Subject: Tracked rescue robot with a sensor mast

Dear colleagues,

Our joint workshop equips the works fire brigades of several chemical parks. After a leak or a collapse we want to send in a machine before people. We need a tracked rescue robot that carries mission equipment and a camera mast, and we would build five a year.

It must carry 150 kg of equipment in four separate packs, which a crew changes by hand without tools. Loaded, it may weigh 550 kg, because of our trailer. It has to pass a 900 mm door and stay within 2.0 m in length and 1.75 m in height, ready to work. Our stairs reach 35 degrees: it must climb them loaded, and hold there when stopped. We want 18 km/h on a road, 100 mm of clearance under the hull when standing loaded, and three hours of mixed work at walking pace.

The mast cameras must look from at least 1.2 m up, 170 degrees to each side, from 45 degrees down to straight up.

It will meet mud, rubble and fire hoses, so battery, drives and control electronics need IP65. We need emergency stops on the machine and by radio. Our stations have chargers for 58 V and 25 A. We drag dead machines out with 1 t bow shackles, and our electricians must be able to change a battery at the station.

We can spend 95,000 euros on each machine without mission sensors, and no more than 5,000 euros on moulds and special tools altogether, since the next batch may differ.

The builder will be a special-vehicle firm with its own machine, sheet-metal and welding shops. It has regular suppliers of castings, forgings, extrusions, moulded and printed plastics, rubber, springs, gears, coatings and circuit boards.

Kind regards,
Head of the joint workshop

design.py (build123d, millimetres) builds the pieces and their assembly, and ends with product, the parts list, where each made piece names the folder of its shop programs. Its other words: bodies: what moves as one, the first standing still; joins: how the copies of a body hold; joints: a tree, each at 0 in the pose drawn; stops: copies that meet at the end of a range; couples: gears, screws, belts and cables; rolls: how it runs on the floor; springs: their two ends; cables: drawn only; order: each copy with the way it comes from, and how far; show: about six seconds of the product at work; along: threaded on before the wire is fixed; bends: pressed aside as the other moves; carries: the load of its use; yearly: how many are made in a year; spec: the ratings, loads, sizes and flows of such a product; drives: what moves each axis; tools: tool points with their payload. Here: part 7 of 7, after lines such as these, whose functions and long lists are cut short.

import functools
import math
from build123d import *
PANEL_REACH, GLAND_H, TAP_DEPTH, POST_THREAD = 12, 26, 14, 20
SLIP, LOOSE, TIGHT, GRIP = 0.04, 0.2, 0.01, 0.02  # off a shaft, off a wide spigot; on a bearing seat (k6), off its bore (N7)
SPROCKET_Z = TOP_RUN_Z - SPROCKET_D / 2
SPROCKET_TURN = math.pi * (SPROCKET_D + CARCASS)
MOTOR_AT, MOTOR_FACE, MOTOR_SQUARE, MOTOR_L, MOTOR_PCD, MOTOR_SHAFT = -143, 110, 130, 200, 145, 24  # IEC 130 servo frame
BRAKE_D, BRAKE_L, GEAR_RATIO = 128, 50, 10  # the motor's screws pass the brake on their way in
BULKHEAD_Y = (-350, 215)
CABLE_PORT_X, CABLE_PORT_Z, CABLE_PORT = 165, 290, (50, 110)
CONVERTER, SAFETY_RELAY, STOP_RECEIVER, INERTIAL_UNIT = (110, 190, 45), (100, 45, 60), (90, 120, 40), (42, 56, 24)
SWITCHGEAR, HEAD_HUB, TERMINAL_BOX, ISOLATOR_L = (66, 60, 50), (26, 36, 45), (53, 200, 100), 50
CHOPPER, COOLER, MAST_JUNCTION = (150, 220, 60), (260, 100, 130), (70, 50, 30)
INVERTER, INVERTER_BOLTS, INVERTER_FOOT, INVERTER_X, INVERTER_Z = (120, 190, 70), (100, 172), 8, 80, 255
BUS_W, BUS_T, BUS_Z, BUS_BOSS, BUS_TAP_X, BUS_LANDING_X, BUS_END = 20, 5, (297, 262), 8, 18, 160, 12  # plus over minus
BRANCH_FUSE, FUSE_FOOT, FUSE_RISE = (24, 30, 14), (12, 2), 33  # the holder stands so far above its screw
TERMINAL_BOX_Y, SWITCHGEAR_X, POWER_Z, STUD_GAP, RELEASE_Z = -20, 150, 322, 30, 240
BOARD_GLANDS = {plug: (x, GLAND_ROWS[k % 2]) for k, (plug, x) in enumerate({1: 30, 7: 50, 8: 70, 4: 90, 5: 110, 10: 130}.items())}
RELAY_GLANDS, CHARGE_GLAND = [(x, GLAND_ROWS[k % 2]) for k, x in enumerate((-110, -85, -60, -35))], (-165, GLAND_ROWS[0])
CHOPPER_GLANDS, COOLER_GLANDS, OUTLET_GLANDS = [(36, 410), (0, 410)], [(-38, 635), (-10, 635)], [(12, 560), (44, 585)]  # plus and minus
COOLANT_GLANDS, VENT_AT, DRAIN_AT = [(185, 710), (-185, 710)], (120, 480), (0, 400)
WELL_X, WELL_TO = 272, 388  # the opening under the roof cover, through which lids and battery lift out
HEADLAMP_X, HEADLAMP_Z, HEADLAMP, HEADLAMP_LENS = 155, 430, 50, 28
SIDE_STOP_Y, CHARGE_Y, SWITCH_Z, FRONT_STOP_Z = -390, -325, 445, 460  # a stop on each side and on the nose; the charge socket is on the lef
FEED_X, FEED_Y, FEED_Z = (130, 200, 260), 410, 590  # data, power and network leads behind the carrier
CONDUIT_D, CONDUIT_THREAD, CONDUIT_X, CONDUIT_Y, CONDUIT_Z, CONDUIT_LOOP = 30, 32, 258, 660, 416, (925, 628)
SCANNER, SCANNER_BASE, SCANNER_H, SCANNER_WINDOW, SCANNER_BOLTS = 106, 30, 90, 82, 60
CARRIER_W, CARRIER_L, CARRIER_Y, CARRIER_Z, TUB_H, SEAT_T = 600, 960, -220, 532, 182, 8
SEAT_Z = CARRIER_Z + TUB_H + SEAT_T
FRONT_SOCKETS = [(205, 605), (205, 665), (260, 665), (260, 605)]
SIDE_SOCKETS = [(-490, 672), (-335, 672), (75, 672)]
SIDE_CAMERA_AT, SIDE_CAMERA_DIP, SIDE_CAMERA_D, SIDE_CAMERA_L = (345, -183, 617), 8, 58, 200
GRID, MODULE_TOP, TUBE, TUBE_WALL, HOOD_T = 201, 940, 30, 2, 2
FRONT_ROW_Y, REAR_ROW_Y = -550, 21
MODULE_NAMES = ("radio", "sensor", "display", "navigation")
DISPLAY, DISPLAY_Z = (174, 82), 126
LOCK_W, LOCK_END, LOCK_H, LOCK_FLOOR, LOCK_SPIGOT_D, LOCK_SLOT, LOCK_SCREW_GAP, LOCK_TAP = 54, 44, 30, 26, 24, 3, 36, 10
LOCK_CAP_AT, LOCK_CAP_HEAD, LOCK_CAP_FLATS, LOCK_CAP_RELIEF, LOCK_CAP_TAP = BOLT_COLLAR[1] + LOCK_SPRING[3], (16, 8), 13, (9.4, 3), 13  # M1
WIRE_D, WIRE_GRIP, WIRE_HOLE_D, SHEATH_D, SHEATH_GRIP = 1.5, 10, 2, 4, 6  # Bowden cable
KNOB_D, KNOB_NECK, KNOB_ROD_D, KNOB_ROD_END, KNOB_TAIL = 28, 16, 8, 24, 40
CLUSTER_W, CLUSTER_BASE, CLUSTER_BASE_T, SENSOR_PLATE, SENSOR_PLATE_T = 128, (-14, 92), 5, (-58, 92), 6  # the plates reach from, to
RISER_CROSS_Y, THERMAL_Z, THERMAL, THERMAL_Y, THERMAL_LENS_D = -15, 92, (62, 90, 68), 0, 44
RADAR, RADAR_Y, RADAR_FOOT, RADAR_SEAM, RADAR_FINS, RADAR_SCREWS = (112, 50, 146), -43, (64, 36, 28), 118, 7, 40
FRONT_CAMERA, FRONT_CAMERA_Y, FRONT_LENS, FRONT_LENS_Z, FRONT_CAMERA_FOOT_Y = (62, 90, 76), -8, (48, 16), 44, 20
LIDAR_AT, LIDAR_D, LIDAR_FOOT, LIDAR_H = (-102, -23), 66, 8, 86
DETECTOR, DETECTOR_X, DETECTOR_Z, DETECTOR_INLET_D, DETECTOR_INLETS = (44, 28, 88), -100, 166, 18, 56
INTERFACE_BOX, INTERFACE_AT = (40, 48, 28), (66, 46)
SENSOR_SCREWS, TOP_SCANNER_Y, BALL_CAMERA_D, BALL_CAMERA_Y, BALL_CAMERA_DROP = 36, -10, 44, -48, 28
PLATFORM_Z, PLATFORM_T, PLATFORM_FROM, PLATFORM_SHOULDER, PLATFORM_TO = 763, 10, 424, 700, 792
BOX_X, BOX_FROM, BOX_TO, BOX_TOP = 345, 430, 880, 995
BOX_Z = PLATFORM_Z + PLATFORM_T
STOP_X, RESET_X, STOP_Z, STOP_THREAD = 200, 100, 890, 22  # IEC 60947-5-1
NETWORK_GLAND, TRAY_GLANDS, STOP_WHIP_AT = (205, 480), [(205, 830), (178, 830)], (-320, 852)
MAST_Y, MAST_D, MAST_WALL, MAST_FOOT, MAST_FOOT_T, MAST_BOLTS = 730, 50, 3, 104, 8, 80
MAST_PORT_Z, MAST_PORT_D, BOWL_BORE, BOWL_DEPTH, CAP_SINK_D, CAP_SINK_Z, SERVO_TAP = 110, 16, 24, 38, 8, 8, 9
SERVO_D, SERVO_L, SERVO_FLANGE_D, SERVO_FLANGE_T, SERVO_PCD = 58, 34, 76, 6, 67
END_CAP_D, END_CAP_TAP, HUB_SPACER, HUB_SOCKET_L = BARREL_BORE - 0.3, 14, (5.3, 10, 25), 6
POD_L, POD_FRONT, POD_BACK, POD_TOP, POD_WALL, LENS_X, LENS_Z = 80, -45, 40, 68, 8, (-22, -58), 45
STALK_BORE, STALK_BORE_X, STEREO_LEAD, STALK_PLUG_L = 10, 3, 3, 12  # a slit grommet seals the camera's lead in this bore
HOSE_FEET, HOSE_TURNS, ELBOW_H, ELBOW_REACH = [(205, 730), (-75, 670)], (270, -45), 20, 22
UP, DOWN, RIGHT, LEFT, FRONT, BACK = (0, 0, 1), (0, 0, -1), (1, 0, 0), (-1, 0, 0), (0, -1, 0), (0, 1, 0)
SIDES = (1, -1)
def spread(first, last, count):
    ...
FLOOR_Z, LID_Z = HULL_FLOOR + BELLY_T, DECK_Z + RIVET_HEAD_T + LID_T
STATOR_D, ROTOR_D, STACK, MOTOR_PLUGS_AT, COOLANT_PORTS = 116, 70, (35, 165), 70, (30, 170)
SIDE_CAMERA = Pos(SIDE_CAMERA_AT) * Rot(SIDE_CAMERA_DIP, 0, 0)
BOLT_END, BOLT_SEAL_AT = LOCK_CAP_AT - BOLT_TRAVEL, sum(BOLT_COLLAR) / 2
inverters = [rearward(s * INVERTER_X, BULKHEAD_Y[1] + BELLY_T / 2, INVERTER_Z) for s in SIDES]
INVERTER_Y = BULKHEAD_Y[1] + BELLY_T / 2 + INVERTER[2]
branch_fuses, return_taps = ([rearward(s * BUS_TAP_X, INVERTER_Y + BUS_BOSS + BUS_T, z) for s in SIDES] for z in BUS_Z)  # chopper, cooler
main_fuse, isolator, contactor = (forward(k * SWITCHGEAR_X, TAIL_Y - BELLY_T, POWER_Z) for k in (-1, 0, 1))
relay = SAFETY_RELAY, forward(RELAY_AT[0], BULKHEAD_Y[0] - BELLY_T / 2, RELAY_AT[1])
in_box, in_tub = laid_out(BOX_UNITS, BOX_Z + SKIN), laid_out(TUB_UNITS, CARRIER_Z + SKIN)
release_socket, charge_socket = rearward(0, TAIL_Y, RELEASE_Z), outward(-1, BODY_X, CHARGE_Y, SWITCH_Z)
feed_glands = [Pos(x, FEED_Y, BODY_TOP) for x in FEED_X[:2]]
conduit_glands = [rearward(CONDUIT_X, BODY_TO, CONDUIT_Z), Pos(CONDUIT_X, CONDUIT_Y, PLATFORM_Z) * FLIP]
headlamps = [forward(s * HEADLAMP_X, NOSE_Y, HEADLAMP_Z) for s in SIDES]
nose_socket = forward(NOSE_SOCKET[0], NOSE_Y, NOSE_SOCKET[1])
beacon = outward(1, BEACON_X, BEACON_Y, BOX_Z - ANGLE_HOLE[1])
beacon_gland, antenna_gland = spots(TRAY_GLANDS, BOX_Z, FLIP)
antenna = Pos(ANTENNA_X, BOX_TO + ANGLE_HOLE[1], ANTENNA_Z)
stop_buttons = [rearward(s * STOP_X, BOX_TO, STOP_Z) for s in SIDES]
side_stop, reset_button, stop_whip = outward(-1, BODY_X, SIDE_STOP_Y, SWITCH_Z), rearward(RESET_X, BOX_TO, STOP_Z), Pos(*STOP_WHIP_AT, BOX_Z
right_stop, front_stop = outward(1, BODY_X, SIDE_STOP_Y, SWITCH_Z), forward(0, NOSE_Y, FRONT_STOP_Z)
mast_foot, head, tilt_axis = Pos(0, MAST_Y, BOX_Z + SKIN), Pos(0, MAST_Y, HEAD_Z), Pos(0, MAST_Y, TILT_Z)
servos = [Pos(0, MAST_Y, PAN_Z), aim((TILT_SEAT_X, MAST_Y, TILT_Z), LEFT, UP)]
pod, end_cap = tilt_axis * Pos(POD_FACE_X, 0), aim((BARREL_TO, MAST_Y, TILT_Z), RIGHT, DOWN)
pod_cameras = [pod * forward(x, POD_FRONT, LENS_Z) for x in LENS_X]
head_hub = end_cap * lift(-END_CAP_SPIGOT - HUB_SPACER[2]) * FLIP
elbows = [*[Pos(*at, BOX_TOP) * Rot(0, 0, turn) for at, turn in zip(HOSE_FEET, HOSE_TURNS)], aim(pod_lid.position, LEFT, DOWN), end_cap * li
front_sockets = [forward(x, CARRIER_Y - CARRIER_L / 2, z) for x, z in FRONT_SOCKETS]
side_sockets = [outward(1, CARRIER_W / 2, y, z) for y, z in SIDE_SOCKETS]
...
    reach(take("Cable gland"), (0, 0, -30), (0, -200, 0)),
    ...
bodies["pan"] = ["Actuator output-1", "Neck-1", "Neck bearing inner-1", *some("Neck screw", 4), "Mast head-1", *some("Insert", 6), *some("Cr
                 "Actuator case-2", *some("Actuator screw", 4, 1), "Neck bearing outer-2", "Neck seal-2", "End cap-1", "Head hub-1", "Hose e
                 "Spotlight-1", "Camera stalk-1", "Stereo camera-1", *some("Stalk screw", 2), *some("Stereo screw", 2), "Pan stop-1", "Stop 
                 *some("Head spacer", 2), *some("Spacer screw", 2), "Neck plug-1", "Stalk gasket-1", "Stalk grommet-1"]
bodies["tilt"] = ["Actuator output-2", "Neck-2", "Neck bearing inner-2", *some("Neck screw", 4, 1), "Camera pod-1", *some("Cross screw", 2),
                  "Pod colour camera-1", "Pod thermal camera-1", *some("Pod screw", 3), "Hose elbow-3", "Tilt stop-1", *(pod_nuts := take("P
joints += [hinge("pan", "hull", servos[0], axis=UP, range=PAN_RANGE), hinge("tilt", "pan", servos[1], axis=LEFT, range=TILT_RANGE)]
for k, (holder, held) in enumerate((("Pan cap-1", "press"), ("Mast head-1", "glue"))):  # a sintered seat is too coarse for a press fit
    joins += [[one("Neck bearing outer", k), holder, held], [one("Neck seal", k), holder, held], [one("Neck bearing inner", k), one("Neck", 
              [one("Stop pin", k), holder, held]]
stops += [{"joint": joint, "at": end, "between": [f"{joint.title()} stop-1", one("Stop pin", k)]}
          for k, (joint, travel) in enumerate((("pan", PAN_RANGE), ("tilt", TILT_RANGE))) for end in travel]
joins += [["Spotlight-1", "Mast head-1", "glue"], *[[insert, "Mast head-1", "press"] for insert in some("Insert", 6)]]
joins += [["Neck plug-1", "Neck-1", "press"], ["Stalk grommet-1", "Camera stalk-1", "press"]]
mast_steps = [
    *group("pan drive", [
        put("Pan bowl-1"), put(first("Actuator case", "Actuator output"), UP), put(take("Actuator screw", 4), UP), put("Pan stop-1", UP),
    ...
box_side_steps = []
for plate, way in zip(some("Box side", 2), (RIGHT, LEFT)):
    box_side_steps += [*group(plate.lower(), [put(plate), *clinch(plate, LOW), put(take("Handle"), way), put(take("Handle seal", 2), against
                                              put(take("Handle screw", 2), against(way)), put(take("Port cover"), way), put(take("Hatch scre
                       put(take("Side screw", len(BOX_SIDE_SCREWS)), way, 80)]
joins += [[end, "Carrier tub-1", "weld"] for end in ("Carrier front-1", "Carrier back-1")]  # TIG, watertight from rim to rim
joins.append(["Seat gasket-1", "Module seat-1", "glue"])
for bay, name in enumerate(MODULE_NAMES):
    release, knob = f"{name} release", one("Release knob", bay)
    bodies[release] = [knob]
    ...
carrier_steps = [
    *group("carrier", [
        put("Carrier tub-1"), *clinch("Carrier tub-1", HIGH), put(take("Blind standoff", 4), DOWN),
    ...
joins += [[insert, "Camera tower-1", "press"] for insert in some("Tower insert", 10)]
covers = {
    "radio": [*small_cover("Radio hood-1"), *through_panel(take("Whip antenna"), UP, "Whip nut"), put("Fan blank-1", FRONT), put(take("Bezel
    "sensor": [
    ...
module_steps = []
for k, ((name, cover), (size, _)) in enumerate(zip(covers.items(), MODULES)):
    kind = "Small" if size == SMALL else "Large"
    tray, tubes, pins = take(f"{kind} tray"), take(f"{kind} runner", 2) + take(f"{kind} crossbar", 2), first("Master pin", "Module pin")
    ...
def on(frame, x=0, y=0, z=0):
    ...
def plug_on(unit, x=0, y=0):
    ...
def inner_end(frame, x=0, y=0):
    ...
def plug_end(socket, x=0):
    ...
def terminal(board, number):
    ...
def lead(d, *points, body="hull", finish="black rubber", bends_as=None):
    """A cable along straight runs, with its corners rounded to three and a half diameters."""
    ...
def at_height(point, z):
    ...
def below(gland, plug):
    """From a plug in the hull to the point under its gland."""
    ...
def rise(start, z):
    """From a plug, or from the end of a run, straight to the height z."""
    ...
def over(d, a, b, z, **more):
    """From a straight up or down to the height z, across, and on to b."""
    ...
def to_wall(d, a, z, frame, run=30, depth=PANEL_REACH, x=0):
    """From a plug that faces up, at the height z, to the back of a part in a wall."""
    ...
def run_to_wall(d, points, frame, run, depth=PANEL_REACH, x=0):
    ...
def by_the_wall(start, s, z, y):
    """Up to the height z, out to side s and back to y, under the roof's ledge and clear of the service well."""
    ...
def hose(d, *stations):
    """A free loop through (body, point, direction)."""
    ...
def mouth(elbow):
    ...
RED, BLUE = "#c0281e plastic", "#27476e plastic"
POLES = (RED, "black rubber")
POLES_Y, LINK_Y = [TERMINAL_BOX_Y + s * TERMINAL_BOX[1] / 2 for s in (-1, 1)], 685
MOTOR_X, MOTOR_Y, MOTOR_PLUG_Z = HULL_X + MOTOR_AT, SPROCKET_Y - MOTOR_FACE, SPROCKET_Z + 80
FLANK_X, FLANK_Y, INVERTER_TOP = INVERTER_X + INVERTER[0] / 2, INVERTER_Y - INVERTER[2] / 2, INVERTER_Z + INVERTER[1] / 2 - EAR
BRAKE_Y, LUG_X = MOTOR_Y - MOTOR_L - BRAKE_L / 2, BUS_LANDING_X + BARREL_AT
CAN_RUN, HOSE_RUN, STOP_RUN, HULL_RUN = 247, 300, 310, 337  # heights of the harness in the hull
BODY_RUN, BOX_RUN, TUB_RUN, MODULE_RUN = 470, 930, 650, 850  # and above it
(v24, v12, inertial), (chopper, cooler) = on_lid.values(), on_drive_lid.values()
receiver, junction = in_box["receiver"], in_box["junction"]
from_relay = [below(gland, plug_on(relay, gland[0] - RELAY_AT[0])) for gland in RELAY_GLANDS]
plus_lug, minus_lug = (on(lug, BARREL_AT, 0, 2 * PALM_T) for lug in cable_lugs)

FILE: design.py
to_chopper, to_cooler = ([on(fuse, 0, FUSE_RISE, BRANCH_FUSE[2] - BUS_T), on(tap, z=FUSE_FOOT[1] + 5)] for fuse, tap in zip(branch_fuses, return_taps))


def stud(unit, side, y=0):
    """A terminal of the fuse, the isolator or the contactor."""
    return on(unit, side * STUD_GAP / 2, y, ISOLATOR_L)


def ahead(point, y):
    return Vector(point.X, y, point.Z)


def link(d, a, b, y, **more):
    """Between two plugs that both look along y."""
    return lead(d, a, ahead(a, y), ahead(b, y), b, **more)


cables = [
    # Traction current
    lead(15, (-CABLE_PORT_X, POLES_Y[1], POWER_Z), (-CABLE_PORT_X, 420, POWER_Z), ahead(stud(main_fuse, -1), LINK_Y), stud(main_fuse, -1), finish=RED),
    link(15, stud(main_fuse, 1), stud(isolator, -1), LINK_Y, finish=RED),
    link(15, stud(isolator, 1), stud(contactor, -1), LINK_Y, finish=RED),
    lead(15, stud(contactor, 1), (CABLE_PORT_X, 520, POWER_Z), ahead(plus_lug, 400), plus_lug, finish=RED),
    lead(15, (-LUG_X, POLES_Y[1], BUS_Z[1]), minus_lug),
    *[lead(d, *[(s * (MOTOR_X + x), y, z) for y, z in ((INVERTER_Y, POWER_Z), (400, POWER_Z), (470, MOTOR_PLUG_Z), (MOTOR_Y - MOTOR_PLUGS_AT, MOTOR_PLUG_Z))],
           finish=colour)
      for s in SIDES for d, x, colour in (*[(11, x, "orange plastic") for x in spread(-21, 5, 3)], (8, 20, "green plastic"))],
    *[over(9, below(gland, tap), plug_on(chopper, x), BODY_RUN + 4, finish=colour) for gland, tap, x, colour in zip(CHOPPER_GLANDS, to_chopper, (20, -20), POLES)],
    *[over(4, below(gland, tap), plug_on(cooler, gland[0], -30), LID_Z + COOLER[2] + 20, finish=colour)
      for gland, tap, colour in zip(COOLER_GLANDS, to_cooler, POLES)],

    # Coolant
    *[lead(10, on(cooler[1], s * COOLER[0] / 2, 0, 70), (x, y, LID_Z + 70), (x, y, HOSE_RUN), (x, MOTOR_Y - COOLANT_PORTS[0], HOSE_RUN),
           *[(s * at, MOTOR_Y - COOLANT_PORTS[0], SPROCKET_Z) for at in (s * x, MOTOR_X + MOTOR_SQUARE / 2 + 2)], finish=BLUE) for s, (x, y) in zip(SIDES, COOLANT_GLANDS)],
    *[lead(10, *[(s * at, MOTOR_Y - COOLANT_PORTS[1], SPROCKET_Z) for at in (MOTOR_X + MOTOR_SQUARE / 2 + 2, s * x)],
           (x, FLANK_Y, SPROCKET_Z), (s * FLANK_X, FLANK_Y, SPROCKET_Z), finish=BLUE) for s, (x, _) in zip(SIDES, COOLANT_GLANDS)],
    link(10, *[on(inverter, s * 42, -60, INVERTER[2]) for s, inverter in zip(SIDES, inverters)], INVERTER_Y + 40, finish=BLUE),

    # Control leads in the hull
    lead(6, *rise(coil := on(relay[1], 30, SAFETY_RELAY[1] / 2, 30), HULL_RUN), (SWITCHGEAR_X, coil.Y, HULL_RUN), (SWITCHGEAR_X, MOTOR_Y, HULL_RUN), stud(contactor, 0, 22)),
    lead(8, *rise(enable := on(relay[1], 0, SAFETY_RELAY[1] / 2, 48), HULL_RUN + 10), (178, enable.Y, HULL_RUN + 10), (178, BULKHEAD_Y[0] + 20, STOP_RUN),
         (178, FLANK_Y, STOP_RUN), (FLANK_X, FLANK_Y, STOP_RUN)),
    over(8, *[Vector(s * INVERTER_X / 2, FLANK_Y + 20, INVERTER_TOP) for s in SIDES], INVERTER_TOP + 30),
    link(4, terminal(0, 6), plug_on(relay, 42, -14), -440),
    lead(5, terminal(0, 2), ahead(terminal(0, 2), -385), (CABLE_PORT_X, -385, CAN_RUN), (CABLE_PORT_X, FLANK_Y, CAN_RUN), (FLANK_X, FLANK_Y, CAN_RUN)),
    lead(5, terminal(0, 3), ahead(terminal(0, 3), -395),
         *[(-168, y, CAN_RUN - dip) for y, dip in ((-395, 0), (-300, 0), (-180, 18), (120, 18), (190, 0), (FLANK_Y, 0))], (-FLANK_X, FLANK_Y, CAN_RUN)),
    lead(5, *rise([terminal(0, 9), ahead(terminal(0, 9), -405)], CAN_RUN - 8), (-160, -405, CAN_RUN + 10), (-160, POLES_Y[0], CAN_RUN + 10)),
    *[lead(4, (start := inner_end(release_socket, -3 * s)), ahead(start, MOTOR_Y), (start.X, BRAKE_Y, SPROCKET_Z - 0.75 * (MOTOR_X - 3)),
           (s * (MOTOR_X - 0.4 * BRAKE_D), BRAKE_Y, SPROCKET_Z - 0.3 * BRAKE_D)) for s in SIDES],  # square onto the brake, from below

    # Supplies and leads under the upper body
    lead(8, *rise(below(CHARGE_GLAND, Vector(-CABLE_PORT_X, POLES_Y[0], POWER_Z)), SWITCH_Z), on(charge_socket, z=-60), inner_end(charge_socket)),
    lead(7, (-SWITCHGEAR_X, POLES_Y[1], HULL_RUN), (-SWITCHGEAR_X, MOTOR_Y, HULL_RUN), ahead(stud(isolator, -1, 22), LINK_Y - 20), stud(isolator, -1, 22)),
    over(7, below(OUTLET_GLANDS[0], stud(isolator, 1, 22)), plug_on(v24, -40), BODY_RUN - 18),
    over(7, [Vector(-SWITCHGEAR_X, POLES_Y[1], HOSE_RUN), *below(OUTLET_GLANDS[1], Vector(-SWITCHGEAR_X, OUTLET_GLANDS[1][1], HOSE_RUN))],
         plug_on(v24, -25, 15), BODY_RUN - 18),
    over(7, plug_on(v24, 40), plug_on(v12, -40), BODY_RUN - 20),
    over(5, below(BOARD_GLANDS[1], terminal(0, 1)), plug_on(v12, 10, -15), BODY_RUN - 25),
    over(4, below(BOARD_GLANDS[7], terminal(0, 7)), plug_on(inertial), BODY_RUN - 32),
    *[to_wall(4, below(BOARD_GLANDS[k], terminal(0, k)), z, lamp, 50) for k, z, lamp in zip((5, 4), (HEADLAMP_Z, BODY_RUN + 6), headlamps)],
    to_wall(5, below(BOARD_GLANDS[8], terminal(0, 8)), BODY_RUN - 20, nose_socket, 50),
    over(5, from_relay[0], plug_on(v24, -20, -15), BODY_RUN - 14),
    to_wall(4, from_relay[1], FRONT_STOP_Z, front_stop, depth=40),
    lead(4, on(front_stop, -6, 0, -40), on(front_stop, -6, 0, -60), (-215, -560, FRONT_STOP_Z), on(side_stop, 3, 0, -70), on(side_stop, 3, 0, -40)),
    lead(4, on(front_stop, 6, 0, -40), on(front_stop, 6, 0, -60), (230, -580, FRONT_STOP_Z), on(right_stop, 0, 0, -70), on(right_stop, 0, 0, -40)),
    run_to_wall(4, [on(side_stop, -3, 0, -40), on(side_stop, -3, 0, -68), *[Vector(-WELL_X - 5, y, BODY_RUN + 10) for y in (CHARGE_Y, FEED_Y + 30)]],
                conduit_glands[0], 70, x=8.5),
    to_wall(8, plug_on(v24, 20, 15), BODY_RUN + 16, conduit_glands[0], 70, x=1.5),
    run_to_wall(4, by_the_wall(from_relay[3], 1, BODY_RUN + 12, WELL_TO), conduit_glands[0], 70, x=-5.5),
    run_to_wall(4, by_the_wall(below(BOARD_GLANDS[10], terminal(0, 10)), 1, BODY_RUN + 18, WELL_TO), conduit_glands[0], 70, x=-10),
    *[lead(d, *run, at_height(on(gland), run[-1].Z), at_height(on(gland), FEED_Z), plug_end(socket)) for d, run, gland, socket in zip(
        (6, 8), (by_the_wall(from_relay[2], 1, BODY_RUN + 4, FEED_Y - 25), rise(plug_on(v24, 0, 15), BODY_RUN - 16)), feed_glands, rear_sockets)],

    # Outside
    hose(5, ("hull", plug_end(front_sockets[0], 3), FRONT), ("hull", (200, -785, 560), DOWN), ("hull", (208, -812, 445), DOWN), ("hull", plug_end(nose_socket), BACK)),
    hose(5, ("hull", plug_end(front_sockets[0], -3), FRONT), ("hull", (175, -785, 555), DOWN), ("hull", (188, -762, 440), DOWN), ("hull", (190, -750, 350), DOWN),
         ("hull", (140, -756, 300), LEFT), ("hull", on(scanners[0], SCANNER / 2, 25, 12), LEFT)),
    hose(6, ("hull", plug_end(rear_sockets[2]), BACK), ("hull", (235, 440, 635), (-1, 3, 2)), ("hull", (*NETWORK_GLAND, PLATFORM_Z - GLAND_H), UP),
         ("hull", (*NETWORK_GLAND, BOX_RUN - 60), UP), ("hull", (150, 500, BOX_RUN - 20), (-3, 1, 0)), ("hull", (-130, 640, BOX_RUN - 20), (-2, 1, 0)),
         ("hull", plug_on(in_box["computer"], 0, -30), DOWN)) | {"finish": "yellow plastic"},

    lead(CONDUIT_D, on(conduit_glands[0], z=GLAND_H), (CONDUIT_X, CONDUIT_LOOP[0], CONDUIT_Z), (CONDUIT_X, *CONDUIT_LOOP),
         (CONDUIT_X, CONDUIT_Y, CONDUIT_LOOP[1]), on(conduit_glands[1], z=GLAND_H)),
    *[lead(20, inner_end(gland), on(gland, z=GLAND_H)) for gland in conduit_glands],  # the conduit's four leads, as one bundle

    # Equipment box and mast
    over(8, inner_end(conduit_glands[1], -3), plug_on(in_box["computer"], 30, -30), BOX_RUN + 8),
    over(4, inner_end(conduit_glands[1], 0, 8), plug_on(junction, 25), BOX_RUN - 85),
    over(4, inner_end(conduit_glands[1], 0, -8), plug_on(receiver, 30, -30), BOX_RUN - 90),
    to_wall(4, plug_on(receiver, 35), STOP_Z, stop_buttons[0], depth=40, x=-4),
    *[link(4, on(a, 4, 0, -40), on(b, -4, 0, -40), BOX_TO - 60) for a, b in ((stop_buttons[0], reset_button), (reset_button, stop_buttons[1]))],
    lead(4, *rise(plug_on(receiver, -25, 45), BOX_Z + 60), (MAST_D, STOP_WHIP_AT[1], BOX_Z + 60), (*STOP_WHIP_AT, BOX_Z + 60), inner_end(stop_whip)),
    lead(4, inner_end(conduit_glands[1], 8), at_height(inner_end(conduit_glands[1], 8), BOX_Z + 50), on(beacon_gland, z=-50),
         on(beacon_gland, z=62), on(beacon, 0, -25, -55), on(beacon, z=-30), inner_end(beacon)),
    lead(4, inner_end(antenna), on(antenna, z=-60), *[(TRAY_GLANDS[1][0], BOX_TO + 12, BOX_Z + z) for z in (40, -50)],
         on(antenna_gland, z=50), on(antenna_gland, z=-90), at_height(plug_on(in_box["radio"], 50), BOX_Z + 90), plug_on(in_box["radio"], 50)),
    over(6, plug_on(in_box["radio"], -50), plug_on(in_box["computer"], 60, -30), BOX_RUN - 50),
    over(6, plug_on(in_box["computer"], 90, -30), plug_on(junction, -25), BOX_RUN - 60),
    lead(5, *rise(plug_on(junction, 8), (port := on(mast_foot, z=MAST_FOOT_T + MAST_PORT_Z)).Z), port + (0, -130, 0), port, on(servos[0], z=-SERVO_L)),
    over(6, plug_on(junction, -8), inner_end(elbows[1]), BOX_RUN + 22),
    lead(6, (start := plug_on(in_box["computer"], 90, 40)), at_height(start, BOX_RUN + 22), (0, MAST_Y + 50, BOX_RUN + 22),
         at_height(on(elbows[0]), BOX_RUN + 22), inner_end(elbows[0])),
    # Both mast loops hang forward with the slack that they take up round the mast in a full pan.
    hose(24, ("hull", mouth(elbows[0]), Plane(elbows[0]).x_dir), ("hull", (160, 485, 1060), (-4, -2.5, 1)), ("pan", (10, 510, 1145), (-2.5, 3.5, 2.5)),
         ("tilt", mouth(elbows[2]), UP)),
    hose(19, ("hull", mouth(elbows[1]), Plane(elbows[1]).x_dir), ("hull", (105, 530, 1045), (4.5, -0.5, 2)), ("pan", (185, 620, 1190), (-0.5, 3, 4)),
         ("pan", mouth(elbows[3]), UP)),
    *[lead(6, inner_end(elbow), on(elbow, z=ELBOW_H), mouth(elbow), body=body) for elbow, body in zip(elbows, ("hull", "hull", "tilt", "pan"))],
    lead(5, on(head_hub, z=HEAD_HUB[2]), on(servos[1], z=-SERVO_L), body="pan"),
    lead(6, inner_end(elbows[3]), on(head_hub, z=-HUB_SOCKET_L), body="pan"),
    lead(STEREO_LEAD, *[on(tilt_axis, x, 0, z) for x, z in ((82, 10), (72, 10), (54, 34), (17, 34), (15, 58), (STALK_BORE_X, 72), (STALK_BORE_X, 151))], body="pan"),
    lead(3, *[on(tilt_axis, *p) for p in ((82, -14, -8), (68, -14, -8), (49, -20, -26), (49, -44, -26))], body="pan"),
    *[lead(3, inner_end(elbows[2], 0, y), on(pod, -52, y, 0), on(pod, -52, y, LENS_Z), on(camera, z=-26), inner_end(camera), body="tilt")
      for y, camera in zip((2, -2), pod_cameras)],

    # Carrier
    to_wall(8, terminal(1, 1), FEED_Z, rear_sockets[1], 40),
    to_wall(5, plug_on(in_tub["computer"], 90, 30), TUB_RUN - 20, rear_sockets[0], 50),
    lead(6, (start := plug_on(in_tub["switch"], 35, 60)), at_height(start, FEED_Z + 20), (225, 160, FEED_Z + 20), on(rear_sockets[2], z=-40), inner_end(rear_sockets[2])),
    over(5, terminal(1, 6), plug_on(in_tub["computer"], 60, 30), TUB_RUN - 12),
    over(5, terminal(1, 7), plug_on(in_tub["switch"], 0, 60), TUB_RUN - 45),
    over(5, plug_on(in_tub["computer"], 90), plug_on(in_tub["switch"], -35, 60), TUB_RUN - 22),
    to_wall(4, plug_on(in_tub["computer"], 90, -30), TUB_RUN - 20, front_sockets[0], 40),
    to_wall(4, terminal(1, 8), FRONT_SOCKETS[0][1] + 12, front_sockets[0], 50, x=4),
    to_wall(4, terminal(1, 9), SIDE_SOCKETS[2][1], side_sockets[2], x=4),
    *[to_wall(5, plug_on(in_tub["switch"], 35, y), socket.position.Z, socket, 40, x=-3)
      for y, socket in zip(spread(-65, 40, 7), front_sockets + side_sockets)],
    *[over(4, terminal(1, k + 2), inner_end(socket, 4), TUB_RUN + 5 * k) for k, socket in enumerate(bay_sockets)],
    *[over(4, plug_on(in_tub["switch"], -35, 25 * k - 60), inner_end(socket, -4), TUB_RUN + 28) for k, socket in enumerate(bay_sockets)],
    hose(6, ("hull", on(SIDE_CAMERA, 0, SIDE_CAMERA_L / 2), BACK), ("hull", (372, 45, 668), BACK), ("hull", plug_end(side_sockets[2]), LEFT)),
]

for k, bolt in enumerate(lock_bolts):  # a Bowden cable from each bolt to its knob: the sheath, and the wire in it
    name, knob, apart = MODULE_NAMES[k // 2], release_knobs[k // 2], SIDES[k % 2] * (SHEATH_D + LOOSE) / 2
    turn, end = on(bolt, z=LOCK_END + 36 + 3 * apart), on(knob, 0, apart, SHEATH_GRIP - KNOB_TAIL)
    run = [turn, Vector(turn.X, end.Y, end.Z)]
    wire = lead(WIRE_D, on(bolt, z=BOLT_END - WIRE_GRIP), *run, on(knob, 0, apart, -KNOB_ROD_END), bends_as=SHEATH_D, finish="stainless steel")
    wire["through"][0][0], wire["through"][-1][0] = f"{name} bolt {k % 2 + 1}", f"{name} release"
    cables += [lead(SHEATH_D, on(bolt, z=LOCK_END + LOCK_CAP_HEAD[1] - SHEATH_GRIP), *run, end), wire]
cables += [over(6, inner_end(plug), plug_on(brain, 35, 10), MODULE_RUN - 20) for plug, brain in zip(module_plugs, brains)]
cables += [to_wall(3, plug_on(brains[k], x), MODULE_RUN - 35, fan, 15, 22) for k, x, fan in zip((1, 2, 2, 3), (0, 0, -30, 0), fans)]
cables += [over(3, plug_on(brains[0], -40), inner_end(whip), MODULE_RUN), over(6, plug_on(brains[3], -30), on(compass), MODULE_RUN),
           to_wall(4, plug_on(brains[2], 20), SEAT_Z + TUBE + DISPLAY_Z, display, depth=16)]
ball_plug, box_top = on(top_shelf, BALL_CAMERA_D / 2, BALL_CAMERA_Y - 2, -BALL_CAMERA_DROP), on(interface[1], -INTERFACE_BOX[0] / 2, -12, 22)
cables.append(lead(5, (start := on(lidar, 0, -LIDAR_D / 2, LIDAR_FOOT / 2)), ahead(start, box_top.Y), at_height(box_top, start.Z), box_top))
cluster_leads = [  # the way from each instrument to the cluster's back, and how far the lead hangs back from there
    ([(on(thermal, y=THERMAL[1] / 2), BACK)], 0), ([(on(detector, 0, DETECTOR[2] / 2 - 8), BACK)], 40),
    ([(on(cluster, 0, RADAR_Y + RADAR[1] / 2, 80), BACK)], 0), ([(on(sensor_deck, 0, FRONT_CAMERA_Y + FRONT_CAMERA[1] / 2, FRONT_LENS_Z), BACK)], 24),
    ([(on(interface[1], 0, INTERFACE_BOX[1] / 2, 12), BACK)], 16),
    ([(ball_plug, RIGHT), (ball_plug + (16, 0, 0), RIGHT), (ball_plug + (42, 32, 10), (0, 3, 1)), (ball_plug + (34, 85, 20), BACK)], 50),
    ([(on(scanners[1], 20, SCANNER / 2, 12), BACK)], 45)]
for gland, (run, bulge) in zip(cluster_glands, cluster_leads):
    top, end, last = on(gland, z=GLAND_H), plug_on(brains[1], gland.position.X / 2, -10), run[-1][0]
    way = [*run, (ahead(last, FRONT_ROW_Y + SENSOR_PLATE[1] + 2), BACK), *([((top.X, top.Y + bulge, (top.Z + 2 * last.Z) / 3), DOWN)] if bulge else []),
           (top, DOWN), (inner_end(gland), DOWN), (at_height((top + end) / 2, MODULE_RUN + 10), FRONT), (end, DOWN)]
    cables.append(hose(5, *[("hull", *station) for station in way]) | ({"finish": "white plastic"} if len(run) > 1 else {}))

product = {
    "name": "Tracked modular rescue robot with sensor mast",
    "yearly": 5,
    "pieces": pieces,
    "bodies": bodies,
    "joins": joins,
    "joints": joints,
    "stops": stops,
    "couples": couples,
    "bends": bends,
    "springs": springs,
    "drives": [*[{"joint": f"{hand} sprocket", "by": [one("Motor stator", k), one("Motor rotor", k)], "rated": 199, "peak": 300, "speed": 3000, "brake": True}
                 for k, hand in enumerate(SIDE_NAMES)],
               *[{"joint": joint, "by": [one("Actuator case", k), one("Actuator output", k)], "rated": 5, "peak": 11, "speed": 60, "brake": True}
                 for k, joint in enumerate(("pan", "tilt"))]],
    "tools": [{"on": "Module seat-1", "at": [0, CARRIER_Y, SEAT_Z], "payload_kg": 150}],
    "carries": [{"on": ["Module seat-1"], "newtons": 1500}],
    "rolls": {"along": FRONT, "wheels": []},
    "cables": cables,
    "order": [*hull_steps, *gear_steps, *power_steps, *drive_steps, *lid_steps, *body_steps, *box_steps, *mast_steps, *box_side_steps, *service_steps,
              *carrier_steps, *module_steps],
    "show": [{"move": {"roll": SPROCKET_TURN, "right sprocket": 360, "left sprocket": 360}, "seconds": 2},
             {"light": True, "seconds": 0.5},
             {"move": {"pan": 90, "tilt": 45}, "seconds": 1.5},
             {"move": {"pan": -30, "tilt": -30}, "seconds": 2},
             {"move": {"pan": 0, "tilt": 0}, "seconds": 0.5}],
    # An estimate: 500 kg loaded, less 150 kg of payload, plus 20 kg for the light modules that it carries here.
    # IP65 holds for hull and carrier, which house the bare boards. Upper body and box only shed rain, and the modules are ventilated
    "spec": {"grams": 370000, "volts": 51.2, "watts": 7600, "ip": 65},
}
